**Who needs it**
- A rental firm hires out collaborative robot arms by the week to small machine shops. The arms load lathes and mills, travel often, get knocked and are set up by strangers.
- The product is a six-axis collaborative robot arm, run from the firm's existing cabinet.

**Targets**
- Payload: 16 kg (157 N) at the tool flange, at least 850 mm from the base's centre line.
- Speed: at least 100°/s on every axis.
- Travel: base and wrist axes at least 300° each way; elbow at least 140° each way.
- Repeatability: ±0.05 mm.
- Mass: at most 40 kg, so that two people can carry it.
- Supply: 48 V DC, about 500 W in usual work.
- Protection: IP54, indoors, 5 to 40 °C.
- No cable outside the arm.
- It holds its load when power fails, and can then be moved by hand.
- It stops on contact with a person, and can be led by hand.
- A workshop can change any joint's drive in half a day with hand tools.
- ISO 10218-1.

**Must fit**
- Pallets: four M8 bolts on a 170 mm circle; two 8 mm dowels, opposite each other on a 180 mm circle, 45° from the bolts.
- Grippers: ISO 9409-1-50-4-M6, with an 8-pin M8 socket giving 24 V, 1 A.
- Cabinet: 12-pin M23 plug carrying 48 V, CAN FD and two emergency-stop contacts.

**Volume and cost**
- 500 a year.
- Build cost at most €9,000.

**Maker**
- A machine builder with bench fitters and no assembly line.
- Tooling for any one part must pay for itself within two years.

---

**1. What 16 kg at arm's length asks of each joint**

I set 480 mm from shoulder to elbow and 360 mm from elbow to wrist. Two wrist steps of 117 mm and 105 mm to the flange follow. With the tool pointing down, the flange stands 480 + 360 + 117 = 957 mm out from the shoulder axis. The worst pose puts it √(117² + 105²) = 157 mm beyond the first wrist axis, so 997 mm out. Link masses are estimates.

- Shoulder: 157 N × 0.997 m = 157 N m, plus links of 14.6 kg × 9.81 × 0.64 m = 92 N m. Total 249 N m.
- Elbow: 157 × 0.517 = 81 N m, plus 29 N m of links. Total 110 N m.
- Wrist 1: 157 × 0.157 = 25 N m, plus 3 N m. Total 28 N m.

The base joint lifts nothing, but its bearing takes a tilting moment of about 260 N m.

**2. Three joint sizes, not one and not six**

| | Base, shoulder | Elbow | Wrist, three joints |
|---|---|---|---|
| Gear | size 32, 120:1 | size 25, 120:1 | size 17, 100:1 |
| Rated / peak torque | 281 / 459 N m | 140 / 217 N m | 51 / 70 N m |
| Motor, rated | 3.6 N m | 1.7 N m | 0.7 N m |

One size throughout would be simplest to stock. But gear, motor and brake weigh 4.80 kg in the large joint, 2.22 kg in the medium and 0.95 kg in the small. Large joints everywhere would add 2.6 + 3 × 3.85 = 14 kg and break the 40 kg limit.

At 75% gear efficiency the large motor needs 281 / (120 × 0.75) = 3.1 N m for rated torque. The others need 1.56 and 0.68 N m. That efficiency is a guess, but the loads above take only 2.8, 1.2 and 0.4 N m, so all three are enough. For cost, the three arm joints share shaft bearings, encoder parts and boards, and the wrist joints share a second set.

**3. No backlash at the end of a metre**

A planetary gear with 3 arcminutes of backlash would let the flange move 957 × 0.00087 = 0.8 mm. That rules it out against ±0.05 mm. Strain wave gears have practically none, and the hat type leaves a hole through the middle. Each includes a crossed roller bearing, which carries the next link without a second bearing.

A second encoder ring, on a tube that turns with the output, shows the joint's true position. One board reads it and the motor's ring together.

**4. Wires through a joint that turns**

With the drives in the cabinet, 18 motor wires and all the encoder wires would cross the base joint. I put a drive board in every joint instead. Ten wires then cross: supply, stop lines and CAN.

Slip rings would allow endless turning, but they cost more and wear, and a full turn each way is enough. So the looms run inside the fast shaft, in a tube that turns only with the output: 15 mm bore in the arm joints and 10 mm in the wrist. Up to the last joint each supply pole is two or three fine wires, loose in a braid, which bear the twist.

**5. Joining links without bulges**

Ordinary flange screws outside the 141 mm collar would need 141 + 2 × 9 = 159 mm before any wall round their heads. Instead a collar on one side of each joint slides over the neighbour's flange or spigot, and radial screws draw it tight. The large joint stays at Ø153, just outside its Ø142 gear.

- Large collars have 16 M5 screws, elbow and forearm 12 M5, wrist 12 M3.
- A dowel only clocks the joint. Friction carries the torque, so the fits are close: 0.01 mm least play, with h6 flanges.
- Rubber seam rings and bands cover the screws.

**6. Shells that are stiff before they are strong**

Upper arm and elbow shell are one A356 casting, and so are forearm and first wrist shell. Bolted-on tubes would add two machined joints. The upper arm's tube is Ø118.2 with a 5 mm wall. At the shoulder's peak torque it sees 459,000 / 48,300 mm³ = 9.5 MPa, or 29 MPa if tripled at a hole. Hardened to T6, which the drawings must call for, A356 endures about 60 MPa in fatigue, so stiffness and casting set the wall.

The elbow adapter sets the forearm 130 mm beside the upper arm's axis. The plain tubes pass with 130 − 59 − 44 = 27 mm between them. The wrist does not pass, so folding ends at about 160°.

**7. Holding, stopping and feeling**

Spring-applied brakes of 4, 2 and 0.8 N m hold 480, 240 and 80 N m through the gears, against 249, 110 and 28 N m. Each has a hand lever under its cap.

One stop contact feeds the brake coils and wakes the gate drivers; the other enables the bridge inputs and brake switches. Opening either removes torque and closes the brakes. Contact is sensed from motor current, because six torque sensors would strain the €9,000 aim. A lit button at the tool starts hand guiding.

**8. Keeping mist out and knocks harmless**

PC-ABS caps close each shell on a foam gasket, 2 mm thick and squeezed to 1.35 mm. Each seam ring's lip runs on a PTFE ring. Caps take the scuffs and can be replaced without disturbing the drive. What a hard knock does to caps and bearings has to be tested. Seam rings are closed, so changing one means parting its joint.

**Making, at 500 arms a year**

- Shoulder and wrist housings, 1,000 of each: gravity die cast on sand cores. The repeat favours a die.
- Upper arm, forearm and elbow adapter, 500 of each: sand cast, which keeps tooling low.
- All castings: seats, collars and spigots milled, skin painted.
- Base and tool end: turned and milled 6061, anodised.
- Output flanges: turned 7075, for their threads. Motor housings, bearing plates and board carriers: turned 6061. Shafts: 42CrMo4 with ground seats.
- Guard plates and bearing retainers: laser-cut S355, zinc plated.
- Caps: injection moulded. Seam rings and bands: compression moulded NBR.
- Bought: gears, frameless motors, brakes, bearings, encoder rings, seals, sockets, button and screws.

**Assembly and service**

1. Bond the stator into its housing; add shaft, bearings and bearing plate.
2. Fit gear, output flange and wire tube.
3. Fit brake, encoders, carrier, boards and guard plate, and run the module in from a bench drive.
4. Push the module into its shell from the output end, screw it to the seat and connect the motor leads.
5. Build upward from the base, collar over flange, threading and plugging each loom as its link goes on.
6. Fit the slide rings, and roll the seam rings, which have waited stretched on the shells, into place. Then fit gaskets and caps, and roll on the bands in the same way. Set the zeros and calibrate.

For service, the cap comes off, looms and motor leads are disconnected, the seam ring is rolled aside and the split slide ring taken off, the collar screws and then the module's own screws come out, and the whole module leaves its shell. In the wrist, some power plugs are wider than the tube, so their contacts must first be taken out of the plug.

**Check against the brief**

- Payload and reach: met by calculation for gears and motors, with a steady load centred at the flange, 249 of 281 N m at the worst pose, 997 mm out where 850 mm is asked. A load centred further out uses up that margin. The gear supplier must confirm the bearings' moment rating.
- Speed: met by rating, 120°/s at base and shoulder, 150°/s at the elbow, 180°/s at the wrist, against 100°/s. The windings then give at most 37 V of the 45 V that a bridge can apply. At full rated torque the supply allows the shoulder this speed only briefly.
- Travel: met, 360° each way at base and wrist for the 300° asked, and about 160° at the elbow for 140°, with the wrist turned clear of the upper arm. There are no hard stops; the controller keeps the limits.
- Repeatability: to be tested.
- Mass: met by estimate, 32.5 kg in the specification. The link estimates add up to about 34.5 kg, also within 40 kg.
- Supply: 48 V met; 500 W in usual work to be tested. The shoulder alone at rated torque and full speed gives 281 × 2.09 = 588 W, and needs 588 / 0.75 = 784 W ahead of its gear. The controller holds the draw to 15 A × 48 V = 720 W, and to 24 A for a second, so even this one axis works flat out only briefly.
- IP54 and 5 to 40 °C: to be tested. A sealed wrist holding full load may run 24 to 38 K above the room. In a 40 °C shop that is 64 to 78 °C and burns a guiding hand, so the controller brakes the wrist at standstill and eases its work to keep the skin below 48 °C, since guiding can last minutes; the pace left has to be tested.
- No outside cables: met. All seven looms run inside. Looms are wearing parts where the full turn is used every cycle, so their life under twist has to be tested.
- Holding without power: met by calculation. Moving by hand: missed. The gear must be turned backward, which has to be tested, and the cap must come off first and the link be held. Someone pinned can't wait for that, nor can one person safely hold a loaded shoulder's 249 / 0.997 = 250 N: each cap needs a sealed hatch over the lever, opened without tools, and each drive board a relay that shorts its dead motor, so that the link sinks slowly. If someone is pinned beneath it, helpers must still take its weight before the brake is released; room for hatch and relay has to be worked out, and the sinking speed tested. A joint turned more than half a turn this way must be referenced again.
- Contact stop and hand guiding: to be tested. Current sensing is coarser than torque sensors. Near people the controller holds every joint's speed, and its torque beyond what carries the load, to what contact tests prove harmless, above all as the elbow folds: its 27 mm gap can crush a hand.
- Half-day drive change: to be tested.
- ISO 10218-1: missed for hand guiding, otherwise to be assessed. Without hard stops, the controller's limits must be safety-rated. Hand guiding needs an enabling device and an emergency stop near the tool; the button is neither, so room and wiring for both have to be worked out.
- Pallet, gripper and cabinet interfaces: met as drawn, with four M8 holes on 170 mm, two 8 mm dowel holes on 180 mm at 45° to them, four M6 threads on 50 mm and a 12-pin M23 socket; the tool socket is rated for 24 V, 1.5 A. The arm also relies on fuses and a braking resistor in the cabinet; the firm must be asked whether it has them.
- Cost: not costed. Quotes must show the €9,000, and that each die and mould pays for itself within two years. Shared joint parts, cast shells and current sensing serve it; the close collar fits work against it.
- Collar friction: missed as a safe hold, and to be tested. At the loosest fit I estimate 480 N m at base and shoulder against a 459 N m peak, and 75 N m at the tool end against 70 N m. These margins are thin, and at the base the tilting moment comes on top. A slipping collar works loose the screws that hold the arm up, so tight dowels through the collar's wall must carry the peak torque and the tilting moment, with a margin and without friction's help; their number, and how they are drawn from their blind holes again, have to be worked out. Reaming them costs more, and a new drive must be reamed to its collar within the half day. The model below has neither these dowels nor the hatches and relays yet, nor the enabling device and emergency stop for hand guiding, and each holds up its release.

design.py (build123d, millimetres) builds the pieces and their assembly, and ends with product, the parts list, where each made piece names the folder of its shop programs. Its other words: bodies: what moves as one, the first standing still; joins: how the copies of a body hold; joints: a tree, each at 0 in the pose drawn; couples: gears, screws, belts and cables; order: each copy with the way it comes from, and how far; show: about six seconds of the product at work; stands: false if it is held, hung or bolted down; mounted: what a wall, door or bench holds; yearly: how many are made in a year; spec: the ratings, loads, sizes and flows of such a product; drives: what moves each axis; tools: tool points with their payload; unit: two parts of one bought reducer or screw; harnesses: wires and cables with their ends, holds and runs, cut to length; tolerances: datums, sizes and fits that matter, by piece. Part 1 of 3:

FILE: design.py
"""Six-axis collaborative arm, 16 kg payload: six hollow strain wave modules of three sizes in cast aluminium shells."""
import functools
import math
from collections import defaultdict, namedtuple
from types import SimpleNamespace

from build123d import *


# ---------------------------------------------------------------- skeleton and pose
UPPER_ARM = 480  # J2 to J3
FOREARM = 360  # J3 to J4
ELBOW_SET = 52  # elbow seam to the forearm's axis, which sets J5 167 beside the base axis
ELBOW_FOLD = 160  # each way from straight, where the wrist reaches the upper arm
LEAN = 38.3
WRIST_RISE = 44.5

# ---------------------------------------------------------------- fits and fasteners
SLIP = 0.04  # clearance of pilots, off the shaft
CLOSE_SLIP = 0.02  # the same where a pilot centres a bearing or the wave generator
GEAR_SLIP, SPLINE_SLIP = 0.06, 0.03  # on the bores round the reducer's rings, which come at h7
STRETCH = 0.98  # rubber bands are moulded under size
BOND = 0.04  # play of bonded seats
STATOR_BOND = 0.15  # the same for the epoxy between steel and warm aluminium
SEAT = 0.01  # interference of bearing seats, k5
LEAD = 0.5  # lead-in chamfers
BREAK = 0.3  # lead-ins of thin walls
PITCH = {2.5: 0.45, 3: 0.5, 4: 0.7, 5: 0.8, 6: 1, 12: 0.75, 20: 1.5}  # M12 and M20 are fine threads
CLEARANCE = {2.5: 2.9, 3: 3.4, 4: 4.5, 5: 5.5, 8: 9}
HEAD = {2.5: 4.5, 3: 5.5, 4: 7, 5: 8.5}  # ISO 4762
SUNK_HEAD = {3: 6.72}  # ISO 10642
KEY = {2.5: 2, 3: 2.5, 4: 3, 5: 4}
HEAD_PLAY = 0.5
STANDOFF_FLATS = {2.5: 4.5, 3: 5.5}
STUD = 5.5  # male end of a standoff
DOWEL_LENGTH, DOWEL_IN = 8, 4.5

# ---------------------------------------------------------------- collars: each slides over a neighbour's flange or spigot
# od, bore; length; sunk: floor below the shoulder; ring: thickness of that floor; throat: its opening; line: screws above the shoulder
# Radial 12.9 cap screws (M5 at 7 N m, M3 at 2.2) close the play and draw the collar's wall onto the spigot, and friction carries the torque and the tilting moment.
Collar = namedtuple("Collar", "od bore length sunk ring throat line screw screw_length count dowel dowel_r")
LARGE_COLLAR = Collar(141, 122, 14.5, 3, 9, 100, 4.75, 5, 14, 16, 4, 56)
MEDIUM_COLLAR = Collar(109, 92, 12, 2, 8, 76, 4.75, 5, 12, 12, 3, 42)
SMALL_COLLAR = Collar(79, 68, 9.5, 1.5, 8, 54, 3.5, 3, 8, 12, 3, 31)
FOREARM_COLLAR = Collar(93, 76, 18, 2, 8, 58, 9, 5, 12, 12, 3, 33.5)
HEAD_SUNK = 0.2
COLLAR_SLIP = 0.01  # least play, off the spigot; the walls give so little that bore and spigot are held to close bands
DOWEL_PLAY = 0.1  # clearance hole in the collar: the spigot centres the link, and the dowel only clocks it

# ---------------------------------------------------------------- sizes common to all modules
GEAR_SCREWS = 12  # two of them hold the module together on the bench
BENCH_SCREWS = (2, 8)
PILOT = 1.5  # height of the bearing plate's pilots
FLANGE_RIM = 2  # pilot over the circular spline
SEAL_WIDTH = 4
LIP = 1.5  # behind a bearing's outer ring
RETAINER, RETAINER_WIDTH, RETAINER_SCREW_LENGTH = 2.28, 9, 6
RETAINER_NIP = 0.2  # the front bearing stands proud of its seat by this, so that a ring at its narrowest (0.12 under, ISO 492) is still clamped
SPRING_ROOM = 1.2
WINDING_GAP = 1.5
END_TURNS = 4
CAM_WEB, CAM_PILOT, CAM_SCREW_LENGTH = 3, 5, 8
NOSE_GAP = 0.3  # the shaft ends short of the cam's web, whose screws so clamp the spacer and the bearing's inner ring, at its narrowest too
BRAKE_SCREW_ANGLES, CARRIER_SCREW_ANGLES = (30, 150, 270), (30, 150, 210, 330)
LEVER = 2  # thickness of a brake's hand release
BRAKE_WATTS, BRAKE_HOLD = 10, 0.4  # a coil as it lifts the armature, and the share of its voltage that then holds it
HUB_GRIP, HUB_RISE = 5.5, 3  # motor encoder hub, below and above the shaft's end
HUB_FLANGE, HUB_SEAT, HUB_NECK, HUB_TOP = 1.2, 3, 4.2, 10.7  # output hub, from its ring's seat: flange below; the tube's end, neck and journal above
TUBE_PITCH, TUBE_TIP, TUBE_THREAD = 0.5, 1.2, 4  # the wire tube's fine thread, behind a plain tip
DRIVER_SLOT = (1.6, 1.2)
CODE_RING, READ_GAP = 1.8, 1.3  # ring thickness; ring to board, with the sensor, 0.9 high, between
HUB_RIM = 1  # wall that centres the motor's ring from outside
BOARD = 1.6
DECK, DECK_RELIEF, DECK_CORNER = 5.5, 0.5, 4  # board carrier
BOARD_GAP, GUARD_GAP = 3.5, 10
THERMAL_PAD = 4  # free; it fills the board gap
SHEET = 1.52  # base cover
GUARD, GUARD_BEND = 2.28, 2.3
TONGUE_DROP = 8
LEAD_NOTCH, NOTCH_CORNER = 11, 3.5  # the way for the motor leads
SLIDE_RING, SLIDE_SPLIT, SLIDE_SCARF = 1.6, 0.3, 45
GASKET, GASKET_GAP = 2, 1.35  # self-adhesive closed-cell foam, free and squeezed
SEAM_GAP, SEAM_GROOVE, SEAM_PRESS = 0.3, 2.6, 0.4  # a seam ring's rim and groove short of the slide ring, and its lip beyond it
SEAM_SEAT, SEAM_SEAT_DEPTH = 4, 2  # the rebate that holds it in the shell's end, on the diameter
SEAT_LEAD = 1  # leads the carrier and its boards into the shell's seat
BOSS_WIDTH, BOSS_LENGTH, BOSS_SPOT = 9, 14, 1
CORE_WEB = 5  # thinnest sand between a housing's barrel and its collar
CAP_WALL, CAP_DRAFT, POCKET_WALL, POCKET_DRAFT = 2.5, 1, 2, 3
CAP_SCREW_LENGTH = 6
RIB, RIB_WIDTH, RIB_DRAFT, RIB_REACH, RIB_SPREAD = 1.8, 5, 0.5, 4, 15  # a rib on each side of each cap screw reaches into the shell
RIB_SEAT, RIB_SEAT_D, RIB_PLAY = 0.5, 8, 0.15  # its seat, cut into the cast wall
ENCODER_PINS = "+5V GND SCK MISO MOSI CS_MOTOR GND CLOCK DATA"

# Nonius sensors: the pole width and pole pairs of the ring's outer track, and the distance to its inner track
Sensor = namedtuple("Sensor", "chip pole pairs spacing")

# The looms' power plugs: the net of each pin, the wire of the two poles, and the fuse ahead of them
Bus = namedtuple("Bus", "pins wire amps")
ARM_BUS = Bus("GND GND GND STOP_B +48V +48V +48V STOP_A", "AWG20 flex PTFE", 15)
WRIST_BUS = Bus("GND GND STOP_B +48V +48V STOP_A", "AWG22 flex PTFE", 10)
TOOL_BUS = Bus("GND +48V", "AWG24 flex PTFE", 2)

# Shaft ends, encoders and boards: one set for the three arm joints, one for the wrist
# deck_cuts and board_cuts: the angles of the notches in the carrier's deck, with their distance from the axis, and in the drive board
ARM_CORE = dict(
    family="Arm", tube=(15, 18), tube_press=0.07, shaft_bore=20, front_bearing=("6807", 35, 47, 7), rear_bearing=("6805", 25, 37, 7), tube_bearing=("6703", 17, 23, 4),
    rotor_seat=30, tail=24.5, flats=23, cam_screw=3, cam_count=6, cam_r=14, seal=(40, 47), output_ring=(20, 33), motor_ring=(42, 55), small_screw=3, post_r=42,
    output_sensor=Sensor("iC-MU150", 1.5, 32, 3.6), motor_sensor=Sensor("iC-MU", 1.28, 64, 3.6),
    carrier_bore=76, window=35, channel=52, thermal_pad=(44, 13, 19), encoder_d=56, encoder_flat=24, ear_r=32.5,
    lever_x=45, lever_width=16, deck_cuts={90: 29, 180: 38, 270: 16}, board_cuts=(90, 180, 270),
    board_d=92, board_hole=17, board_flat=40, grommet=(4.4, 13, 16), guard_waist=19, tongue_root=25, tongue_width=10, tongue_x=44, loop=17,
    tails=dict(port_power=42, port_data=37, tube_power=50, tube_data=55, outlet=50),
    sockets=dict(port_power=(31, 13), port_data=(33, -11), tube_power=(-32, 12), tube_data=(-34, -13), outlet=(-32, -1),
                 motor=(0, 33), thermistor=(15, 35), brake=(-12, -33), encoder=(2, -34)))
WRIST_CORE = dict(
    family="Wrist", tube=(10, 12), tube_press=0.055, shaft_bore=13, front_bearing=("6805", 25, 37, 7), rear_bearing=("6803", 17, 26, 5), tube_bearing=("6701", 12, 18, 4),
    rotor_seat=22, tail=16.5, flats=15.2, cam_screw=2.5, cam_count=4, cam_r=9.6, seal=(28, 35), output_ring=(14, 28.5), motor_ring=(30.5, 43), small_screw=2.5, post_r=29.5,
    output_sensor=Sensor("iC-MU", 1.28, 32, 3.6), motor_sensor=Sensor("iC-MU200", 2, 32, 4),
    carrier_bore=52, window=23, channel=35, thermal_pad=(30, 8, 13.5), encoder_d=47, encoder_flat=21, ear_r=26,
    lever_x=31, lever_width=10, deck_cuts={90: 26, 270: 13}, board_cuts=(90, 270),
    board_d=66, board_hole=12, board_flat=28, grommet=(3.8, 9, 12), guard_waist=13, tongue_root=17, tongue_width=5.5, tongue_x=31, loop=9.5,
    tails=dict(port_power=32, port_data=21, tube_power=32, tube_data=35, outlet=32),
    sockets=dict(port_power=(22.5, 8.5), port_data=(24, -9), tube_power=(-23, 8), tube_data=(-24, -10), outlet=(-24, -1.5),
                 motor=(0, 21.5), thermistor=(10.5, 23.5), brake=(-9.5, -22), encoder=(2, -23.5)))


def joint_size(**sizes):
    """A joint's sizes, and the heights that follow from them: z runs from the side port's axis toward the cap, x toward the port."""
    j = SimpleNamespace(**sizes)
    j.shoulder_z = j.end_z - 2 * j.collar.line
    j.face_z = j.shoulder_z - j.collar.sunk
    j.gear_z = j.face_z + j.flange
    j.race_z = j.gear_z + j.spline_width
    j.plate_z = j.gear_z + j.gear_length
    j.motor_z = j.plate_z + j.plate
    j.seat_z = j.motor_z + j.motor_flange
    j.retainer_z, j.retainer_d = j.motor_z + PILOT - RETAINER, j.front_bearing[2] + 2 * RETAINER_WIDTH
    j.front_z = j.retainer_z - j.front_bearing[3]
    j.stator_z = j.motor_z + PILOT + WINDING_GAP
    j.wall_z = j.stator_z + j.stator_length + WINDING_GAP
    j.rear_z = j.wall_z + j.rear_wall
    j.spring_z = j.wall_z + j.rear_bearing[3]
    j.boss_z, j.boss_d = j.spring_z + SPRING_ROOM + LIP, j.rear_bearing[2] + 5
    j.step_z = j.rear_z - PILOT
    j.deck_z = j.step_z + j.carrier
    j.encoder_z = j.deck_z - DECK - BOARD
    j.steady_z = j.deck_z - DECK + DECK_RELIEF
    j.code_z = j.encoder_z - READ_GAP - CODE_RING
    j.web_z = j.race_z - 1
    j.nose_z, j.tail_z = j.web_z + NOSE_GAP, j.code_z - HUB_RISE
    j.flats_z = j.boss_z + 1
    j.drive_z = j.deck_z + BOARD_GAP
    j.guard_z = j.drive_z + BOARD + GUARD_GAP
    j.gear_bore, j.seat_bore, j.rib_r = j.gear_d + GEAR_SLIP, j.motor_od + 1.5, j.od / 2 - j.wall + RIB_SEAT
    j.winding_d, j.stator_seat = j.stator_d - 8, j.stator_d + STATOR_BOND
    return j


# rated and peak are the gear's average and repeated peak torque; motor_amps gives the rated torque through a gear of 75% efficiency.
# Amps and torque constants are rms: at top speed the windings give 37, 36 and 34 V peak between lines, of the 45 V that a bridge can apply.
# carrier_grip: the length of the carrier's screws in the motor housing; their holes end short of the stator's shoulder.
# Each port is a few tenths narrower than its barrel, so that the blend runs all round
LARGE = joint_size(
    name="Large", od=153, end_z=-81.5, port_d=152.4, port_x=89, blend=8, rim_z=62.5, rim_slant=16,
    cap_z=93, cap_tilt=6, cap_flat=52, cap_fall=4, cap_edge=8, cap_lip=(2, 5), cap_screw=3, cap_r=66, pocket=(8, 12, 8), pillars={30: 15, 90: 25, 150: 35},
    wall=5, collar=LARGE_COLLAR, screw=5, flange=15.5, seat_ring=13, plate=4, motor_flange=8.5, motor_od=121.5, rear_wall=7.5, carrier=42, carrier_screw_length=45, carrier_grip=6, boss_reach=3.8,
    gear_size=32, ratio=120, gear_d=142, gear_r=66, gear_length=42, spline_d=110, spline_r=50, spline_width=14, cup_d=82, screw_lengths=(30, 40, 50),
    stator_d=115, stator_bore=70, stator_length=32, brake_d=72, brake_length=20, brake_r=32, brake_screw_length=25, lever_rise=34,
    rated=281, peak=459, speed=120, motor_torque=(3.6, 9), torque_constant=0.18, brake_torque=4, motor_amps=17.2, motor_wire="AWG14 PTFE", port_way=((51, 32), (70, 8)), lead_lengths=(75, 95, 60, 105),
    grams=dict(gear=2940, stator=1050, rotor=380, brake=430), **ARM_CORE)
MEDIUM = joint_size(
    name="Medium", od=119, end_z=-68.5, port_d=118.2, blend=8, rim_z=47.5, rim_slant=20,
    cap_z=80, cap_tilt=4, cap_flat=40, cap_fall=3, cap_edge=8, cap_lip=(1.2, 4), cap_screw=3, cap_r=51, pocket=(8, 11, 7.5), pillars={45: 15, 135: 40},
    wall=4.5, collar=MEDIUM_COLLAR, screw=4, flange=12, seat_ring=12, plate=4.5, motor_flange=7, motor_od=92.5, rear_wall=5, carrier=36.5, carrier_screw_length=35, carrier_grip=5, boss_reach=6,
    gear_size=25, ratio=120, gear_d=110, gear_r=51, gear_length=34, spline_d=85, spline_r=38.5, spline_width=10, cup_d=63, screw_lengths=(25, 35, 45),
    stator_d=85, stator_bore=52, stator_length=24, brake_d=64, brake_length=17, brake_r=28.5, brake_screw_length=22, lever_rise=32,
    rated=140, peak=217, speed=150, motor_torque=(1.7, 4.5), torque_constant=0.14, brake_torque=2, motor_amps=11, motor_wire="AWG18 PTFE", port_way=((51, 26), (70, 4)), lead_lengths=(65, 90, 60, 95),
    grams=dict(gear=1310, stator=480, rotor=150, brake=280), **ARM_CORE)
SMALL = joint_size(
    name="Small", od=88, end_z=-57.5, port_d=87.4, port_x=52.5, blend=10, rim_z=26.5, rim_slant=27,
    cap_z=63, cap_tilt=5.5, cap_flat=26, cap_fall=2.5, cap_edge=10.5, cap_lip=(1.7, 3.5), cap_screw=2.5, cap_r=37.5, pocket=(6.5, 9, 8), pillars={45: 20, 135: 40},
    wall=4, collar=SMALL_COLLAR, screw=3, flange=10, seat_ring=11, plate=3, motor_flange=5, motor_od=66, rear_wall=4.5, carrier=31.5, carrier_screw_length=35, carrier_grip=5, boss_reach=6,
    gear_size=17, ratio=100, gear_d=80, gear_r=37, gear_length=26.5, spline_d=60, spline_r=27, spline_width=8.5, cup_d=44, screw_lengths=(22, 25, 35),
    stator_d=60, stator_bore=35, stator_length=20, brake_d=50, brake_length=12, brake_r=22, brake_screw_length=16, lever_rise=6,
    rated=51, peak=70, speed=180, motor_torque=(0.7, 1.8), torque_constant=0.13, brake_torque=0.8, motor_amps=5.2, motor_wire="AWG22 PTFE", port_way=((36.5, 22), (41, 5)), lead_lengths=(75, 65, 35, 70),
    grams=dict(gear=570, stator=200, rotor=50, brake=130), **WRIST_CORE)

# ---------------------------------------------------------------- links, measured from the axis at their root
# start: the collar's shoulder; band: its width; root_d and lip: the rim beyond it; flare: where the tube begins
Link = namedtuple("Link", "length joint collar start band root_d lip flare wall")
UPPER_LINK = Link(UPPER_ARM, MEDIUM, LARGE_COLLAR, LARGE.port_x, 28, LARGE.port_d, 4.5, 180, 5)
FORE_LINK = Link(FOREARM, SMALL, FOREARM_COLLAR, 72, 25.5, 100, 3.5, 137, 4.5)
ADAPTER_WALL = 5

# ---------------------------------------------------------------- base
FOOT_D, NECK_D, BASE_HEIGHT = 200, 153, 89
FOOT_RIM, FLARE_TOP, FOOT_ROUND, NECK_ROUND = 22.5, 47, 10, 36
BOLT_R, BOLT_POCKET, BOLT_SEAT = 85, 16.5, 16
BASE_ROOM_D, BASE_SEAL_D = 134, 143
FOOT_DOWEL, FOOT_DOWEL_R, FOOT_DOWEL_DEPTH = 8, 90, 10
COVER_D, COVER_RECESS, COVER_SCREW_R = 156, 6, 74.5
INLET_Z, INLET_SEAT, INLET_D, INLET_THREAD, INLET_REACH = 62, 74.5, 26, 20, 10  # M23 socket at the back
EARTH_R, EARTH_ANGLE = 60, 135
CLIP_ANGLE, CLIP_POST, CLIP_BORE, CLIP_REACH, CLIP_TAB = 20, 15, 5, 9, 2

# ---------------------------------------------------------------- tool end, measured from its shoulder
TOOL_D, TOOL_BODY, TOOL_LENGTH = 88.6, 34.5, 40.5
TOOL_PILOT, TOOL_RECESS, TOOL_RECESS_DEPTH, TOOL_BOLT_R, TOOL_BOLT, TOOL_THREAD = 63, 31.5, 6, 25, 6, 8  # ISO 9409-1-50-4-M6
TOOL_ROOM = 26.5
BUTTON_LINE, BUTTON_SPOT, BUTTON_SEAT, BUTTON_THREAD, BUTTON_REACH = 21, 17.5, 42, 12, 9
TOOL_FLAT, TOOL_FLAT_LENGTH, PIN_HOLE = 42.8, 18, 2.5
TOOL_BOARD_D, TOOL_BOARD_WIDTH, TOOL_POST_R, TOOL_POST = 52, 34, 21, 5
TOOL_SOCKETS = dict(power=(6.5, -13), data=(-3, -13.5), button=(13, 0), outlet=(-13, 0))
TOOL_LOOM, TOOL_CLIP_POST = 2.8, 10
BUTTON_PINS, TOOL_PINS = "BUTTON GND LIGHT GND", "RS485_A RS485_B IN2 IN1 +24V OUT2 OUT1 GND"

UP = (Align.CENTER, Align.CENTER, Align.MIN)
DOWN = (Align.CENTER, Align.CENTER, Align.MAX)
FLIP = Rot(180, 0, 0)


# ================================================================ features
def tan(angle):
    return math.tan(math.radians(angle))


def polar(radius, angle, z=0):
    return Vector(radius * math.cos(math.radians(angle)), radius * math.sin(math.radians(angle)), z)


def spaced(count, phase=0.0):
    """Even angles, the first a share of a pitch from +x."""
    return [(k + phase) * 360 / count for k in range(count)]


def axial(radius, angles, z, down=False):
    """Places on a circle, looking up or down."""
    return [Rot(0, 0, a) * Pos(radius, 0, z) * (FLIP if down else Pos()) for a in angles]


def radial(radius, angles, z):
    """Places on a circle, looking outward."""
    return [Rot(0, 0, a) * Pos(radius, 0, z) * Rot(0, 90, 0) for a in angles]


def outline(*corners):
    """A half section as (r, z) points, from (diameter, z) or (diameter, z, chamfer) corners."""
    points = []
    for k, (d, z, *chamfer_size) in enumerate(corners):
        here = Vector(d / 2, z)
        neighbours = [Vector(c[0] / 2, c[1]) for c in (corners[k - 1], corners[(k + 1) % len(corners)])]
        points += [here + (n - here).normalized() * chamfer_size[0] for n in neighbours] if chamfer_size else [here]
    return [(round(p.X, 4), round(p.Y, 4)) for p in points]


def sleeve(bore, od, z0, z1):
    return outline((bore, z0), (od, z0), (od, z1), (bore, z1))


def turned(points, at=Pos(), mode=Mode.ADD):
    """Revolves a half section about the z axis of a place."""
    frame = Plane(at)
    with BuildSketch(Plane(frame.origin, frame.x_dir, -frame.y_dir)) as half:
        with BuildLine():
            Polyline(*points, close=True)
        make_face()
    revolve(half.sketch, Axis(frame.origin, frame.z_dir), mode=mode)


# A pattern of like holes. Each place lies at a mouth and looks out of the metal; kind: plain, flat, sunk, tapped, reamed,
# or dowel (reamed to the bottom).
Holes = namedtuple("Holes", "name kind places d depth")


def pilot_drill(holes):
    """Diameter and depth of the drill that goes before a tap or reamer."""
    if holes.kind == "tapped":
        core = holes.d - PITCH[holes.d]
        return round(core, 2 if core < 3 else 1), holes.depth + 2.5 * PITCH[holes.d]
    return round(holes.d - 0.1, 1), holes.depth + 0.8


def drilled(patterns):
    """Cuts patterns of holes, each with its drill's point."""
    cutters = []
    for holes in patterns:
        d, depth = pilot_drill(holes) if holes.kind in ("tapped", "reamed") else (holes.d, holes.depth)
        steps = [(holes.d, -holes.depth), (d, -holes.depth)] if d != holes.d else []
        point = 0 if holes.kind == "flat" else d / 2 / tan(59)
        mouth = [(SUNK_HEAD[int(d)] + 2, 1), (d, (d - SUNK_HEAD[int(d)]) / 2)] if holes.kind == "sunk" else [(holes.d, 0.2)]
        cutter = drill_shape((0, mouth[0][1]), *mouth, *steps, (d, -depth), (0, -depth - point))
        cutters += [place * Rot(0, 0, 40) * cutter for place in holes.places]
    add(cutters, mode=Mode.SUBTRACT)


def drill_shape(*corners):
    with BuildPart() as cutter:
        turned(outline(*corners))
    return cutter.part


def carried(at, patterns):
    return [holes._replace(places=[at * place for place in holes.places]) for holes in patterns]


def collar_wall(c):
    """Corners of a collar, from its shoulder over its end to the throat."""
    return [(c.od, 0), (c.od, c.length, LEAD), (c.bore, c.length, LEAD), (c.bore, -c.sunk), (c.throat, -c.sunk)]


def add_collar(c, at):
    turned(outline((0, 0), (c.od, 0), (c.od, c.length, LEAD), (0, c.length)), at)
    turned(outline((0, -c.sunk - c.ring - 1), (c.throat, -c.sunk - c.ring - 1), (c.throat, -c.sunk), (c.bore, -c.sunk),
                   (c.bore, c.length - LEAD), (c.bore + 2 * LEAD, c.length), (0, c.length)), at, Mode.SUBTRACT)


def dowel_place(c, down=False):
    return axial(c.dowel_r, spaced(c.count, 0.25)[:1], -c.sunk, down)


def collar_seats(c):
    """Where the heads of a collar's screws bear."""
    return radial(c.od / 2 - c.screw - HEAD_SUNK, spaced(c.count, 0.5), c.line)


def collar_holes(c):
    mouths = radial(c.od / 2, spaced(c.count, 0.5), c.line)
    return [Holes("collar screw heads", "flat", mouths, HEAD[c.screw] + HEAD_PLAY, c.screw + HEAD_SUNK),
            Holes("collar screws", "plain", mouths, c.screw + 0.3, (c.od - c.bore) / 2 + 1),
            Holes("collar dowel", "plain", dowel_place(c), c.dowel + DOWEL_PLAY, DOWEL_LENGTH - DOWEL_IN + 0.5)]


def spigot_holes(c):
    return [Holes("spigot screws", "tapped", radial(c.bore / 2, spaced(c.count, 0.5), c.line), c.screw, c.screw_length + c.screw - (c.od - c.bore) / 2 + 4 * PITCH[c.screw]),
            Holes("spigot dowel", "dowel", dowel_place(c, down=True), c.dowel - 0.02, DOWEL_IN)]


# ================================================================ shells
def port_place(x):
    """A collar's place on the x axis, looking along +x."""
    return Plane((x, 0, 0), (0, 0, 1), (1, 0, 0)).location


def root_place(link):
    """The place of the collar that a link's root goes into."""
    return Plane((link.length - link.start, 0, 0), (0, 0, 1), (-1, 0, 0)).location


def rim_plane(j, above=0.0):
    """The slanted parting between shell and cap."""
    return Plane(Pos(0, 0, j.rim_z) * Rot(0, -j.rim_slant, 0)).offset(above)


def cap_fixings(j):
    """For each cap screw: its angle, the height at which its head bears, and the length of its pillar."""
    return [(side * angle, round(j.cap_z + polar(j.cap_r, angle).X * tan(j.cap_tilt) - j.pocket[2]), pillar)
            for angle, pillar in j.pillars.items() for side in (1, -1)]


def boss_tops(j):
    """For the boss under each pillar: its angle and the height of its top."""
    return [(angle, seat - POCKET_WALL - pillar + BOSS_SPOT) for angle, seat, pillar in cap_fixings(j)]


def bosses_milled(j):
    """Bosses beside the module's way are cast into it, and milled back to the seat's bore, so that no core shift closes it"""
    return j.cap_r - j.boss_reach < j.seat_bore / 2


def rim_height(j, radius, angle):
    return j.rim_z + polar(radius, angle).X * tan(j.rim_slant)


def rib_angles(j):
    return [angle + side * RIB_SPREAD for angle, _, _ in cap_fixings(j) for side in (1, -1)]


@functools.cache
def tee(barrel_d, port_d, blend, z0, z1, reach):
    """A barrel along z that flows into a port along x."""
    with BuildPart() as body:
        Cylinder(barrel_d / 2, 2 * barrel_d, rotation=(0, 0, 180))
        with BuildSketch(Plane(port_place(0))):
            Circle(port_d / 2)
        extrude(amount=max(reach, barrel_d))
        fillet([e for e in body.edges() if e.geom_type not in (GeomType.LINE, GeomType.CIRCLE)], blend)
        with Locations((reach, 0, z0)):
            Box(reach + barrel_d, 2 * barrel_d, z1 - z0, align=(Align.MAX, Align.CENTER, Align.MIN), mode=Mode.INTERSECT)
    return body.part


def shell_room(j, port_bore, reach, stock=0.0):
    """The hollow of a shell, round the module's seat and the bosses for the cap"""
    bore = j.od - 2 * j.wall - stock / 10
    with BuildPart() as room:
        add(tee(bore, port_bore, j.blend + j.wall, j.end_z - 30, j.cap_z + 20, reach))
        turned(outline((j.gear_bore - 2 * stock, j.end_z - 30), (j.od - 1, j.end_z - 30), (j.od - 1, j.seat_z + j.seat_ring),
                       (j.seat_bore - 2 * stock, j.seat_z + j.seat_ring), (j.seat_bore - 2 * stock, j.seat_z - stock),
                       (j.gear_bore - 2 * stock, j.seat_z - 2.5 * stock)), mode=Mode.SUBTRACT)
        for angle, top in boss_tops(j):
            with BuildSketch(Plane(Rot(0, 0, angle) * Pos(j.cap_r - j.boss_reach, 0, top))) as boss:
                Rectangle(j.od / 2 - j.wall / 2 - j.cap_r + j.boss_reach, BOSS_WIDTH, align=(Align.MIN, Align.CENTER))
                fillet(boss.vertices().group_by(Axis.X)[0], 3)
            extrude(amount=-BOSS_LENGTH, mode=Mode.SUBTRACT)
    return max(room.solids(), key=lambda s: s.volume)


def gear_screw_angles(bench):
    return [a for k, a in enumerate(spaced(GEAR_SCREWS, 0.5)) if (k in BENCH_SCREWS) == bench]


def shell_holes(j):
    feet = [Pos(polar(j.cap_r, angle, seat - POCKET_WALL - pillar)) for angle, seat, pillar in cap_fixings(j)]
    ribs = [Pos(polar(j.rib_r - RIB_SEAT_D / 2, angle, round(rim_height(j, j.rib_r, angle)) + 3)) for angle in rib_angles(j)]
    return [Holes("gear screws", "tapped", axial(j.gear_r, gear_screw_angles(False), j.seat_z, down=True), j.screw, j.seat_ring + 2),
            Holes("pillar seats", "flat", [foot * Pos(0, 0, 10) for foot in feet], STANDOFF_FLATS[j.cap_screw] + 1.2, 10),
            Holes("pillars", "tapped", feet, j.cap_screw, STUD + 1.5),
            Holes("rib seats", "flat", ribs, RIB_SEAT_D, RIB_REACH + 4)]


def lead_in(d, z, size):
    """Chamfers the lower edge of a bore."""
    turned(outline((0, z), (d + 2 * size, z), (d - 2 * size, z + 2 * size), (0, z + 2 * size)), mode=Mode.SUBTRACT)


def open_shell(j, room):
    """Hollows a shell, slants its rim, and cuts the seam ring's rebate, and the way and the lead-ins for the module."""
    add(room, mode=Mode.SUBTRACT)
    split(bisect_by=rim_plane(j), keep=Keep.BOTTOM)
    turned(sleeve(0, j.gear_d + SEAM_SEAT, j.end_z, j.end_z + SEAM_SEAT_DEPTH), mode=Mode.SUBTRACT)
    if bosses_milled(j):
        turned(sleeve(0, j.seat_bore, j.seat_z + j.seat_ring + LEAD, j.cap_z), mode=Mode.SUBTRACT)
    lead_in(j.gear_d + SEAM_SEAT, j.end_z, LEAD)
    lead_in(j.gear_bore, j.end_z + SEAM_SEAT_DEPTH, LEAD)
    lead_in(j.seat_bore, j.seat_z, SEAT_LEAD)


def housing_room(j, stock=0.0):
    """Where the gear's barrel comes close to the collar's floor, the two are cast as one"""
    floor, barrel = j.port_x - j.collar.sunk - j.collar.ring, (j.od - 1) / 2
    with BuildPart() as bridge:
        with BuildSketch(Plane(port_place(floor))):
            Rectangle(j.od / 2, 2 * math.sqrt(barrel ** 2 - (floor - CORE_WEB) ** 2), align=(Align.MAX, Align.CENTER))
            Circle(j.collar.throat / 2, mode=Mode.SUBTRACT)
        extrude(amount=-CORE_WEB)
        Cylinder(barrel - 1, 2 * j.od, mode=Mode.SUBTRACT)
    with BuildPart() as room:
        add(shell_room(j, j.port_d - 2 * j.wall, floor, stock))
        add(bridge.part, mode=Mode.SUBTRACT)
    return room.part


def housing_holes(j):
    return shell_holes(j) + carried(port_place(j.port_x), collar_holes(j.collar))


def housing(j):
    with BuildPart() as shell:
        add(tee(j.od, j.port_d, j.blend, j.end_z, j.cap_z, j.port_x))
        add_collar(j.collar, port_place(j.port_x))
        open_shell(j, housing_room(j))
        drilled(housing_holes(j))
    return shell.part


def make_shoulder_housing():
    return housing(LARGE)


def make_wrist_housing():
    return housing(SMALL)


def flare(link, inset, tail, mode=Mode.ADD):
    """The trumpet at a link's root, inset from its skin; tail: (r, z) points that close it toward the collar."""
    frame, top = Plane(root_place(link)), link.flare - link.start
    tube, rim = (link.joint.port_d / 2 - inset, top), (link.root_d / 2 - 1.2 * inset, link.band + link.lip)
    with BuildSketch(Plane(frame.origin, frame.x_dir, -frame.y_dir)) as half:
        with BuildLine():
            TangentArc(tube, rim, tangent=(0, -1))
            Polyline(rim, *tail, (0, tail[-1][1]), (0, top), tube)
        make_face()
    revolve(half.sketch, Axis(frame.origin, frame.z_dir), mode=mode)


def link_room(link, stock=0.0):
    c = link.collar
    with BuildPart() as room:
        add(shell_room(link.joint, link.joint.port_d - 2 * link.wall, link.length - link.flare, stock))
        flare(link, link.wall, [(c.throat / 2, c.length), (c.throat / 2, -c.sunk - 30)])
    return room.part


def link_holes(link):
    return shell_holes(link.joint) + carried(root_place(link), spigot_holes(link.collar))


def arm_tube(link):
    j, c = link.joint, link.collar
    spigot, step = (c.bore - COLLAR_SLIP) / 2, c.length + LEAD
    with BuildPart() as tube:
        add(tee(j.od, j.port_d, j.blend, j.end_z, j.cap_z, link.length - link.flare))
        flare(link, 0, [(link.root_d / 2, link.band), (c.od / 2, link.band), (c.od / 2, step), (spigot, step), (spigot, LEAD - c.sunk), (spigot - LEAD, -c.sunk)])
        open_shell(j, link_room(link))
        drilled(link_holes(link))
    return tube.part


def make_upper_arm():
    return arm_tube(UPPER_LINK)


def make_forearm():
    return arm_tube(FORE_LINK)


ADAPTER_PORT = Plane((FORE_LINK.start, 0, -ELBOW_SET), (0, 0, -1), (1, 0, 0)).location


@functools.cache
def elbow_bend(inset=0.0):
    """A quarter bend that narrows from the elbow's seam to the forearm's band."""
    start, radius, end_radius = FORE_LINK.start, MEDIUM.od / 2, FORE_LINK.root_d / 2
    with BuildPart() as bend:
        for angle in range(0, 91, 15):
            turn = polar(1, angle)
            inner = Vector(start - (start - radius) * turn.X, 0, -(ELBOW_SET - end_radius) * turn.Y)
            outer = Vector(start - (start + radius) * turn.X, 0, -(ELBOW_SET + end_radius) * turn.Y)
            across = (inner - outer).normalized()
            with BuildSketch(Plane((inner + outer) / 2, across, across.cross(Vector(0, -1, 0)))):
                Circle((inner - outer).length / 2 - inset)
        loft()
    return bend.part


def adapter_room():
    a, b = MEDIUM_COLLAR, FOREARM_COLLAR
    with BuildPart() as room:
        add(elbow_bend(ADAPTER_WALL))
        with Locations((FORE_LINK.start - b.sunk - b.ring, 0, -a.sunk - a.ring)):
            Box(200, 200, 200, align=(Align.MAX, Align.CENTER, Align.MAX), mode=Mode.INTERSECT)
    return room.part


def adapter_holes():
    return collar_holes(MEDIUM_COLLAR) + carried(ADAPTER_PORT, collar_holes(FOREARM_COLLAR))


def make_elbow_adapter():
    with BuildPart() as adapter:
        add(elbow_bend())
        add(adapter_room(), mode=Mode.SUBTRACT)
        add_collar(MEDIUM_COLLAR, Pos())
        add_collar(FOREARM_COLLAR, ADAPTER_PORT)
        drilled(adapter_holes())
    return adapter.part


# ================================================================ base and tool end
BASE_CEILING = BASE_HEIGHT - LARGE_COLLAR.sunk - LARGE_COLLAR.ring
INLET_PLACE = radial(INLET_SEAT, [90], INLET_Z)[0]
EARTH_PLACE, CLIP_POST_PLACE = axial(EARTH_R, [EARTH_ANGLE, CLIP_ANGLE], BASE_CEILING, down=True)


def base_section():
    c = LARGE_COLLAR
    points = outline((COVER_D + 1, 0, LEAD), (FOOT_D, 0, LEAD), (FOOT_D, FOOT_RIM), (NECK_D, FLARE_TOP), (NECK_D, BASE_HEIGHT, BREAK),
                     *[(d, BASE_HEIGHT + z, *rest) for d, z, *rest in collar_wall(c)],
                     (c.throat, BASE_CEILING, LEAD), (BASE_ROOM_D, BASE_CEILING, 1), (BASE_ROOM_D, COVER_RECESS + GASKET_GAP),
                     (BASE_SEAL_D, COVER_RECESS + GASKET_GAP), (BASE_SEAL_D, COVER_RECESS, BREAK), (COVER_D + 1, COVER_RECESS))
    with BuildSketch(Plane.XZ) as half:
        Polygon(*points, align=None)
        fillet(half.vertices().sort_by_distance((FOOT_D / 2, FOOT_RIM))[0], FOOT_ROUND)
        fillet(half.vertices().sort_by_distance((NECK_D / 2, FLARE_TOP))[0], NECK_ROUND)
    return half.sketch


def base_holes():
    return [Holes("bolt pockets", "flat", axial(BOLT_R, spaced(4, 0.5), BASE_HEIGHT), BOLT_POCKET, BASE_HEIGHT - BOLT_SEAT),
            Holes("foot bolts", "plain", axial(BOLT_R, spaced(4, 0.5), 0, down=True), CLEARANCE[8], BOLT_SEAT + 1),
            Holes("foot dowels", "reamed", axial(FOOT_DOWEL_R, spaced(2), 0, down=True), FOOT_DOWEL, FOOT_DOWEL_DEPTH),
            Holes("cover screws", "tapped", axial(COVER_SCREW_R, spaced(4), COVER_RECESS, down=True), 3, 8),
            Holes("earth screw", "tapped", [EARTH_PLACE], 4, 5.5),
            Holes("clip post", "tapped", [CLIP_POST_PLACE], 3, STUD + 1),
            Holes("inlet seat", "flat", [INLET_PLACE * Pos(0, 0, 8)], INLET_D + 1, 8),
            Holes("inlet", "tapped", [INLET_PLACE], INLET_THREAD, INLET_REACH + 2),
            *carried(Pos(0, 0, BASE_HEIGHT), collar_holes(LARGE_COLLAR))]


def make_base():
    with BuildPart() as base:
        revolve(base_section(), Axis.Z)
        drilled(base_holes())
    return base.part


def cover_outline():
    with BuildSketch() as flat:
        Circle(COVER_D / 2)
        with PolarLocations(COVER_SCREW_R, 4):
            Circle(CLEARANCE[3] / 2, mode=Mode.SUBTRACT)
    return flat.sketch


def make_base_cover():
    with BuildPart() as cover:
        extrude(cover_outline(), SHEET)
    return cover.part


def base_gasket_outline():
    with BuildSketch() as flat:
        Circle(BASE_SEAL_D / 2 - 0.3)
        Circle(BASE_ROOM_D / 2 + 0.3, mode=Mode.SUBTRACT)
    return flat.sketch


def make_base_gasket():
    with BuildPart() as seal:
        extrude(base_gasket_outline(), GASKET)
    return seal.part


BUTTON_PLACE, OUTLET_PLACE = radial(BUTTON_SEAT, [0, 180], -BUTTON_LINE)
TOOL_DOWEL_PLACE = axial(TOOL_BOLT_R, [180], -TOOL_LENGTH, down=True)[0]


def tool_section():
    return outline((0, TOOL_RECESS_DEPTH - TOOL_LENGTH), (TOOL_RECESS, TOOL_RECESS_DEPTH - TOOL_LENGTH), (TOOL_RECESS, -TOOL_LENGTH, LEAD),
                   (TOOL_PILOT, -TOOL_LENGTH, 1), (TOOL_PILOT, -TOOL_BODY), (TOOL_D, -TOOL_BODY, LEAD), (TOOL_D, 0, BREAK),
                   *collar_wall(SMALL_COLLAR), (SMALL_COLLAR.throat, -TOOL_ROOM), (0, -TOOL_ROOM))


def tool_holes():
    return [Holes("tool screws", "tapped", axial(TOOL_BOLT_R, spaced(4, 0.5), -TOOL_LENGTH, down=True), TOOL_BOLT, TOOL_THREAD),
            Holes("tool dowel", "reamed", [TOOL_DOWEL_PLACE], TOOL_BOLT, TOOL_RECESS_DEPTH),
            Holes("board posts", "tapped", axial(TOOL_POST_R, [90, 270], -TOOL_ROOM), 2.5, STUD + 1.5),
            Holes("button and outlet seats", "flat", radial(TOOL_D / 2, [0, 180], -BUTTON_LINE), BUTTON_SPOT, TOOL_D / 2 - BUTTON_SEAT),
            Holes("button and outlet", "tapped", [BUTTON_PLACE, OUTLET_PLACE], BUTTON_THREAD, BUTTON_SEAT - SMALL_COLLAR.throat / 2 - 1),
            Holes("pin spanner holes", "plain", radial(TOOL_D / 2, [-45, 45], -BUTTON_LINE), PIN_HOLE, 3),
            *collar_holes(SMALL_COLLAR)]


def make_tool_end():
    with BuildPart() as tool:
        turned(tool_section())
        with Locations(*radial(TOOL_FLAT, [90, 270], -BUTTON_LINE)):
            Box(TOOL_FLAT_LENGTH, TOOL_D, 5, align=UP, mode=Mode.SUBTRACT)
        drilled(tool_holes())
        chamfer(tool.faces().sort_by(Axis.Z)[0].edges().group_by(SortBy.RADIUS)[0], LEAD)  # mouths of the flange's threads and dowel hole
    return tool.part


# ================================================================ caps, gaskets, rings and bands
def dome(j, inset):
    """A cap's drafted wall and tilted crown, inset from its skin."""
    low, radius = j.rim_z - j.od / 2 * tan(j.rim_slant) - 5, j.od / 2 - inset
    height, crown = j.cap_z + 15 - low, Plane(Pos(0, 0, j.cap_z - inset) * Rot(0, -j.cap_tilt, 0))
    crown_radius = (j.od / 2 - j.cap_flat) ** 2 / (2 * j.cap_fall)
    with BuildPart() as body:
        with Locations((0, 0, low)):
            Cone(radius, radius - height * tan(CAP_DRAFT), height, align=UP)
        with BuildSketch(Plane(crown.origin, crown.x_dir, -crown.y_dir)):
            with BuildLine():
                fall = JernArc((j.cap_flat, 0), (1, 0), crown_radius, -40)
                Polyline(fall @ 1, ((fall @ 1).X, -2 * height), (0, -2 * height), (0, 0), (j.cap_flat, 0))
            make_face()
        revolve(axis=Axis(crown.origin, crown.z_dir), mode=Mode.INTERSECT)
        fillet(body.edges().filter_by(GeomType.BSPLINE), j.cap_edge - inset)
    return body.part


def screw_pockets(j, wall):
    """Cuts the notches for the cap's screws, open toward the edge, grown by a wall."""
    inner, outer, run = j.pocket[0] / 2 + wall, j.pocket[1] / 2 + wall, j.od / 2 - j.cap_r + 3
    for angle, seat, _ in cap_fixings(j):
        sections = []
        for rise in (0, 16):
            grow = rise * tan(POCKET_DRAFT)
            with BuildSketch(Plane(Rot(0, 0, angle) * Pos(j.cap_r, 0, seat - wall + rise))) as notch:
                with BuildLine():
                    ThreePointArc((0, inner + grow), (-inner - grow, 0), (0, -inner - grow))
                    Polyline((0, -inner - grow), (run, -outer - grow), (run, outer + grow), (0, inner + grow))
                make_face()
            sections.append(notch.sketch)
        loft(sections, ruled=True, mode=Mode.SUBTRACT)


def rim_ellipse(j, radius, mode=Mode.ADD):
    Ellipse(radius / math.cos(math.radians(j.rim_slant)), radius, mode=mode)


def cap_outside(j):
    (width, height), radius = j.cap_lip, j.od / 2
    with BuildPart() as body:
        add(dome(j, 0))
        screw_pockets(j, 0)
        split(bisect_by=rim_plane(j, GASKET_GAP + 1), keep=Keep.TOP)
        for rise, out in ((0, width), (2.5, width), (height, width - 0.7), (height + 0.5, -2.8)):
            with BuildSketch(Plane(Pos(0, 0, rise) * rim_plane(j, GASKET_GAP).location)):
                rim_ellipse(j, radius + out)
        loft(ruled=True)
    return body.part


def cap_room(j):
    """The inside of a cap, with its screw holes."""
    hole = CLEARANCE[j.cap_screw] / 2
    with BuildPart() as room:
        add(dome(j, CAP_WALL))
        screw_pockets(j, POCKET_WALL)
        with Locations(*[polar(j.cap_r, angle, seat) for angle, seat, _ in cap_fixings(j)]):
            Cylinder(hole, POCKET_WALL + 1, align=DOWN)
    return room.part


def cap_ribs(j):
    """Ribs down the inside of a cap, whose ends locate it in the shell's mouth and take a push from the side"""
    outer, inner, wall = j.rib_r - RIB_PLAY, j.rib_r - RIB_WIDTH, j.od / 2
    ribs = []
    for angle in rib_angles(j):
        rim, crown = rim_height(j, j.rib_r, angle), j.cap_z + polar(inner, angle).X * tan(j.cap_tilt)
        tip, clear = rim - RIB_REACH, GASKET_GAP + 1
        taper = (crown - tip) * tan(RIB_DRAFT)
        with BuildPart() as rib:
            with BuildSketch(Plane.XZ):
                Polygon((inner + 2 * taper, tip), (outer - 1, tip), (outer - 0.05, tip + 2), (outer, rim + clear), (wall, rim_height(j, wall, angle) + clear),
                        (wall, crown), (inner, crown), align=None)
            extrude(amount=RIB, both=True)
            with BuildSketch(Plane.YZ):
                Polygon((taper - RIB / 2, tip), (RIB / 2 - taper, tip), (RIB / 2, crown), (-RIB / 2, crown), align=None)
            extrude(amount=wall, mode=Mode.INTERSECT)
        ribs.append(Rot(0, 0, angle) * rib.part)
    with BuildPart() as trimmed:
        add(ribs)
        add(dome(j, CAP_WALL / 2), mode=Mode.INTERSECT)
    return trimmed.part


def cap(j):
    with BuildPart() as lid:
        add(cap_outside(j))
        add(cap_room(j), mode=Mode.SUBTRACT)
        add(cap_ribs(j))
    return lid.part


def gasket_outline(j):
    with BuildSketch() as flat:
        rim_ellipse(j, j.od / 2)
        rim_ellipse(j, j.od / 2 - j.wall + 0.6, Mode.SUBTRACT)
    return flat.sketch


def gasket(j):
    with BuildPart() as seal:
        extrude(gasket_outline(j), GASKET)
    return seal.part

def seam_section(j):
    """A ring whose spigot is pressed into the shell's end, z = 0, and whose lip runs on the slide ring."""
    bore, spigot, lip_d, slide = j.gear_d, j.gear_d + SEAM_SEAT + SEAM_PRESS, (j.od + j.gear_d) / 2, 2 * j.collar.line - SLIDE_RING
    foot, rim, floor, tip = SEAM_GAP - SEAM_SEAT_DEPTH, slide - SEAM_GAP, slide - SEAM_GROOVE, slide + SEAM_PRESS
    return outline((bore, foot), (spigot, foot, LEAD), (spigot, 0), (j.od, 0), (j.od, rim), (j.od - 1.8, rim), (j.od - 2.2, floor), (lip_d - 1.2, floor), (lip_d + 0.4, tip),
                   (lip_d - 1.4, tip), (lip_d - 3, floor), (bore, floor))


def seam_ring(j):
    with BuildPart() as ring:
        turned(seam_section(j))
    return ring.part


def slide_outline(j):
    with BuildSketch() as flat:
        Circle(j.od / 2)
        Circle(j.collar.od / 2 + 0.1, mode=Mode.SUBTRACT)
        with Locations((0, (j.od + j.collar.od) / 4)):
            Rectangle(SLIDE_SPLIT, j.od - j.collar.od, rotation=SLIDE_SCARF, mode=Mode.SUBTRACT)  # sprung on after the screws
    return flat.sketch


def slide_ring(j):
    with BuildPart() as ring:
        extrude(slide_outline(j), SLIDE_RING)
    return ring.part


def band_section(link):
    bore = round(STRETCH * link.collar.od, 1)
    return outline((bore, 0), (link.root_d, 0, BREAK), (link.root_d, link.band, BREAK), (bore, link.band))


def make_shoulder_band():
    with BuildPart() as band:
        turned(band_section(UPPER_LINK))
    return band.part


def make_elbow_band():
    with BuildPart() as band:
        turned(band_section(FORE_LINK))
    return band.part


# ================================================================ made pieces of a module
def flange_section(j):
    od, pilot, top, floor, tube = j.collar.bore - COLLAR_SLIP, j.spline_d + SPLINE_SLIP, j.gear_z + FLANGE_RIM, j.gear_z - SEAL_WIDTH, j.tube[1]
    return outline((tube + 4.5, j.face_z, BREAK), (od, j.face_z, 0.8), (od, top, LEAD), (pilot, top, LEAD), (pilot, j.gear_z), (j.seal[1], j.gear_z, LEAD),
                   (j.seal[1], floor), (tube + 1, floor), (tube + 1, j.face_z + LIP, LEAD), (tube + 4.5, j.face_z + LIP))


def flange_holes(j):
    c = j.collar
    mouths = axial(j.spline_r, spaced(c.count), j.face_z, down=True)
    return [Holes("spline screws", "plain", mouths, CLEARANCE[j.screw], j.flange + FLANGE_RIM),
            Holes("spline screw heads", "flat", mouths, HEAD[j.screw] + HEAD_PLAY, j.screw + HEAD_PLAY),
            *carried(Pos(0, 0, j.shoulder_z), spigot_holes(c))]


def output_flange(j):
    with BuildPart() as flange:
        turned(flange_section(j))
        drilled(flange_holes(j))
    return flange.part


def tube_section(j):
    (bore, od), head, seat, top = j.tube, j.face_z + LIP, j.gear_z - SEAL_WIDTH, j.code_z + HUB_SEAT
    tip = od - 1.4 * TUBE_PITCH
    return outline((bore, j.face_z, 0.8), (od + 4, j.face_z, BREAK), (od + 4, head, LEAD), (od + 1 + j.tube_press, head), (od + 1 + j.tube_press, seat, BREAK), (od, seat),
                   (od, top - TUBE_TIP - BREAK), (tip, top - TUBE_TIP), (tip, top), (bore, top, 0.2))


def wire_tube(j):
    with BuildPart() as tube:
        turned(tube_section(j))
    return tube.part


def shaft_seats(j):
    """The ground seats of the wave generator and the two bearings: diameter, from, to."""
    return [(j.front_bearing[1] - CLOSE_SLIP, j.nose_z, j.front_z), (j.front_bearing[1] + SEAT, j.front_z, j.retainer_z), (j.rear_bearing[1] + SEAT, j.wall_z, j.spring_z + LEAD)]


def shaft_section(j, stock=0.0):
    (nose, _, nose_end), (front, _, front_end), (rear, _, rear_end) = shaft_seats(j)
    stop, step, rotor, rotor_z = j.front_bearing[1] + 3, j.rear_bearing[1] + 2.5, j.rotor_seat - BOND, j.stator_z + END_TURNS - 1
    return outline((j.shaft_bore, j.nose_z), (nose + stock, j.nose_z, LEAD), (nose + stock, nose_end - LEAD), (front + stock, nose_end), (front + stock, front_end),
                   (stop, front_end), (stop, rotor_z, BREAK), (rotor, rotor_z),
                   (rotor, j.wall_z - 1, LEAD), (step, j.wall_z - 1), (step, j.wall_z), (rear + stock, j.wall_z), (rear + stock, rear_end - LEAD), (j.tail, rear_end),
                   (j.tail, j.tail_z, BREAK), (j.shaft_bore, j.tail_z, BREAK))


def shaft_holes(j):
    return [Holes("wave generator screws", "tapped", axial(j.cam_r, spaced(j.cam_count), j.nose_z, down=True), j.cam_screw, CAM_SCREW_LENGTH - CAM_WEB + 1)]


def rotor_shaft(j):
    with BuildPart() as shaft:
        turned(shaft_section(j))
        with Locations(*axial(j.flats / 2, spaced(2), j.flats_z)):
            Box(5, j.tail, j.tail_z - j.flats_z, align=(Align.MIN, Align.CENTER, Align.MIN), mode=Mode.SUBTRACT)
        drilled(shaft_holes(j))
    return shaft.part


def spacer_section(j):
    """From the wave generator to the front bearing's inner ring."""
    bore, od, start = j.front_bearing[1] + SLIP, j.front_bearing[1] + 3.6, j.web_z + CAM_PILOT
    return outline((bore, start, BREAK), (od, start), (od, j.front_z), (bore, j.front_z, BREAK))


def shaft_spacer(j):
    with BuildPart() as spacer:
        turned(spacer_section(j))
    return spacer.part


def retainer_screws(j, z):
    return axial((j.retainer_d - RETAINER_WIDTH) / 2, spaced(4, 0.5), z)


def retainer_outline(j):
    with BuildSketch() as flat:
        Circle(j.retainer_d / 2)
        Circle(j.front_bearing[2] / 2 - LIP, mode=Mode.SUBTRACT)
        with Locations(*retainer_screws(j, 0)):
            Circle(CLEARANCE[3] / 2, mode=Mode.SUBTRACT)
    return flat.sketch


def retainer_holes(j):
    return [Holes("retainer screws", "sunk", retainer_screws(j, RETAINER), CLEARANCE[3], RETAINER + 0.5)]


def bearing_retainer(j):
    """Clamps the front bearing's outer ring to its lip, so that this bearing takes the wave generator's thrust both ways."""
    with BuildPart() as ring:
        extrude(retainer_outline(j), RETAINER)
        drilled(retainer_holes(j))
    return ring.part


def plate_section(j):
    race, back, nose, od, floor = j.front_bearing[2], j.motor_z + PILOT, j.front_z - LIP, j.gear_d - 0.4, j.retainer_z - RETAINER_NIP
    return outline((race - 3, nose, BREAK), (race + 4, nose, BREAK), (race + 4, j.plate_z - PILOT), (j.spline_d - SLIP, j.plate_z - PILOT, BREAK),
                   (j.spline_d - SLIP, j.plate_z), (od, j.plate_z, BREAK), (od, j.motor_z, BREAK), (j.stator_seat - SLIP, j.motor_z), (j.stator_seat - SLIP, back, BREAK),
                   (j.retainer_d + 0.6, back, BREAK), (j.retainer_d + 0.6, floor), (race, floor, LEAD), (race, j.front_z), (race - 3, j.front_z))


def plate_holes(j):
    return [Holes("gear screws", "plain", axial(j.gear_r, spaced(GEAR_SCREWS, 0.5), j.motor_z), CLEARANCE[j.screw], j.plate + 0.5),
            Holes("retainer screws", "tapped", retainer_screws(j, j.retainer_z - RETAINER_NIP), 3, j.plate + 2)]


def bearing_plate(j):
    with BuildPart() as plate:
        turned(plate_section(j))
        drilled(plate_holes(j))
    return plate.part


def stack_end(j):
    return j.stator_z + j.stator_length - END_TURNS


def motor_section(j):
    race, od, floor = j.rear_bearing[2], j.gear_d - 0.4, j.spring_z + SPRING_ROOM
    return outline((j.stator_seat, j.motor_z, LEAD), (od, j.motor_z, BREAK), (od, j.seat_z, LEAD), (j.motor_od, j.seat_z), (j.motor_od, j.step_z, LEAD),
                   (j.carrier_bore - CLOSE_SLIP, j.step_z), (j.carrier_bore - CLOSE_SLIP, j.rear_z, BREAK),
                   (j.boss_d - 0.1, j.rear_z), (j.boss_d - 0.1, j.boss_z, LEAD), (race - 4, j.boss_z, BREAK), (race - 4, floor), (race, floor), (race, j.wall_z, LEAD),
                   (j.winding_d + 2, j.wall_z), (j.winding_d + 2, stack_end(j)), (j.stator_seat, stack_end(j)))


def motor_holes(j):
    screw = j.screw
    return [Holes("gear screws", "plain", axial(j.gear_r, gear_screw_angles(False), j.motor_z, down=True), CLEARANCE[screw], j.motor_flange + 0.5),
            Holes("bench screws", "tapped", axial(j.gear_r, gear_screw_angles(True), j.motor_z, down=True), screw, j.motor_flange + 2),
            Holes("brake screws", "tapped", axial(j.brake_r, BRAKE_SCREW_ANGLES, j.rear_z), j.small_screw, j.rear_wall + 1.5),
            Holes("carrier screws", "tapped", axial(j.post_r, CARRIER_SCREW_ANGLES, j.step_z), j.small_screw, j.carrier_grip + 1)]


def motor_housing(j):
    with BuildPart() as cup:
        turned(motor_section(j))
        with BuildSketch(Plane.XY.offset(stack_end(j) - LEAD)):
            with Locations((0, j.winding_d / 2 - 0.5)):
                RectangleRounded(LEAD_NOTCH, 20, NOTCH_CORNER, align=(Align.CENTER, Align.MIN))
        extrude(amount=j.boss_z - stack_end(j), mode=Mode.SUBTRACT)
        drilled(motor_holes(j))
    return cup.part


def motor_hub_section(j):
    """Stands on the shaft's end, z = 0."""
    top, room, pilot, od = HUB_RISE + CODE_RING, j.output_ring[1] + 2, j.motor_ring[1] + BOND, j.motor_ring[1] + 2 * HUB_RIM
    return outline((j.tail + SLIP, -HUB_GRIP, BREAK), (j.tail + 8, -HUB_GRIP, BREAK), (j.tail + 8, -0.5), (od, -0.5, BREAK), (od, top, BREAK), (pilot, top, BREAK),
                   (pilot, HUB_RISE), (room, HUB_RISE, BREAK), (room, 0.8), (j.shaft_bore, 0.8), (j.shaft_bore, 0), (j.tail + SLIP, 0))


def motor_hub_holes(j):
    return [Holes("set screw", "tapped", radial(j.tail / 2 + 4, [0], -3), 3, 5.5)]


def motor_hub(j):
    with BuildPart() as hub:
        turned(motor_hub_section(j))
        drilled(motor_hub_holes(j))
    return hub.part


def output_hub_section(j, threaded=True):
    """Screws onto the wire tube until it seats on the tube's end, carries its code ring on z = 0, and runs in the carrier's bearing."""
    (pilot, od), (bore, tube), journal = j.output_ring, j.tube, j.tube_bearing[1] - SEAT
    core, neck, thread_end = tube - TUBE_PITCH, pilot - BOND, hub_thread_length() - HUB_FLANGE
    mouth = [(core, thread_end), (tube, thread_end), (tube, -HUB_FLANGE)] if threaded else [(core, -HUB_FLANGE)]
    return outline((od, -HUB_FLANGE), (od, 0), (neck, 0), (neck, HUB_NECK, BREAK), (journal, HUB_NECK),
                   (journal, HUB_TOP, BREAK), (bore, HUB_TOP, BREAK), (bore, HUB_SEAT), (core, HUB_SEAT), *mouth)


def hub_thread_length():
    return HUB_FLANGE + HUB_SEAT - 2 * TUBE_PITCH


def output_hub(j):
    with BuildPart() as hub:
        turned(output_hub_section(j))
        with Locations((0, 0, HUB_TOP)):
            Box(2 * j.tube[1], *DRIVER_SLOT, align=DOWN, mode=Mode.SUBTRACT)
    return hub.part


def carrier_section(j):
    """A cup that stands mouth down on the motor housing's step."""
    (_, _, race, width), under, relief = j.tube_bearing, j.deck_z - DECK, j.encoder_d + 1
    return outline((j.carrier_bore, j.step_z, BREAK), (j.board_d, j.step_z, BREAK), (j.board_d, j.drive_z, BREAK), (race - 1.6, j.drive_z), (race - 1.6, j.steady_z + width),
                   (race - SEAT, j.steady_z + width), (race - SEAT, j.steady_z, BREAK), (relief, j.steady_z), (relief, under), (j.carrier_bore, under))


def deck_notches(j):
    """The ways past the deck for the loom (0), the motor leads (90), an arm brake's hand release (180) and the encoder's plug (270): angle, distance from the axis, width."""
    # On the arm joints the motor's notch runs in under its terminal block, whose 5 mm pins stay uncropped. All other pins end 1.4 or more above the deck.
    return [(0, j.tongue_x, j.window + 10), *[(angle, distance, j.window - 2) for angle, distance in j.deck_cuts.items()]]


def carrier_holes(j):
    mouths = axial(j.post_r, CARRIER_SCREW_ANGLES, j.deck_z)
    return [Holes("carrier screw heads", "flat", mouths, HEAD[j.small_screw] + HEAD_PLAY, j.carrier + j.carrier_grip - j.carrier_screw_length),
            Holes("carrier screws", "plain", mouths, CLEARANCE[j.small_screw], j.carrier + 0.5),
            Holes("board posts", "tapped", axial(j.post_r, spaced(4, 0.5), j.drive_z), j.small_screw, STUD),
            Holes("encoder screws", "tapped", axial(j.ear_r, spaced(2), j.deck_z), j.small_screw, DECK + 1)]


def board_carrier(j):
    """A deck on four legs over the brake: it holds both boards and the wire tube's bearing, and leads the bridge's heat into the motor housing."""
    with BuildPart() as carrier:
        turned(carrier_section(j))
        with Locations(*axial(0, (0, 90), j.deck_z - DECK)):
            Box(2 * j.board_d, j.window, j.carrier, align=DOWN, mode=Mode.SUBTRACT)
        with Locations(*axial(0, (0, 90), j.deck_z)):
            Box(2 * j.board_d, j.channel, BOARD_GAP, align=UP, mode=Mode.SUBTRACT)
        for angle, distance, width in deck_notches(j):
            with BuildSketch(Plane(axial(distance, [angle], j.deck_z)[0])):
                RectangleRounded(j.board_d, width, DECK_CORNER, align=(Align.MIN, Align.CENTER))
            extrude(amount=-DECK, mode=Mode.SUBTRACT)
        drilled(carrier_holes(j))
    return carrier.part
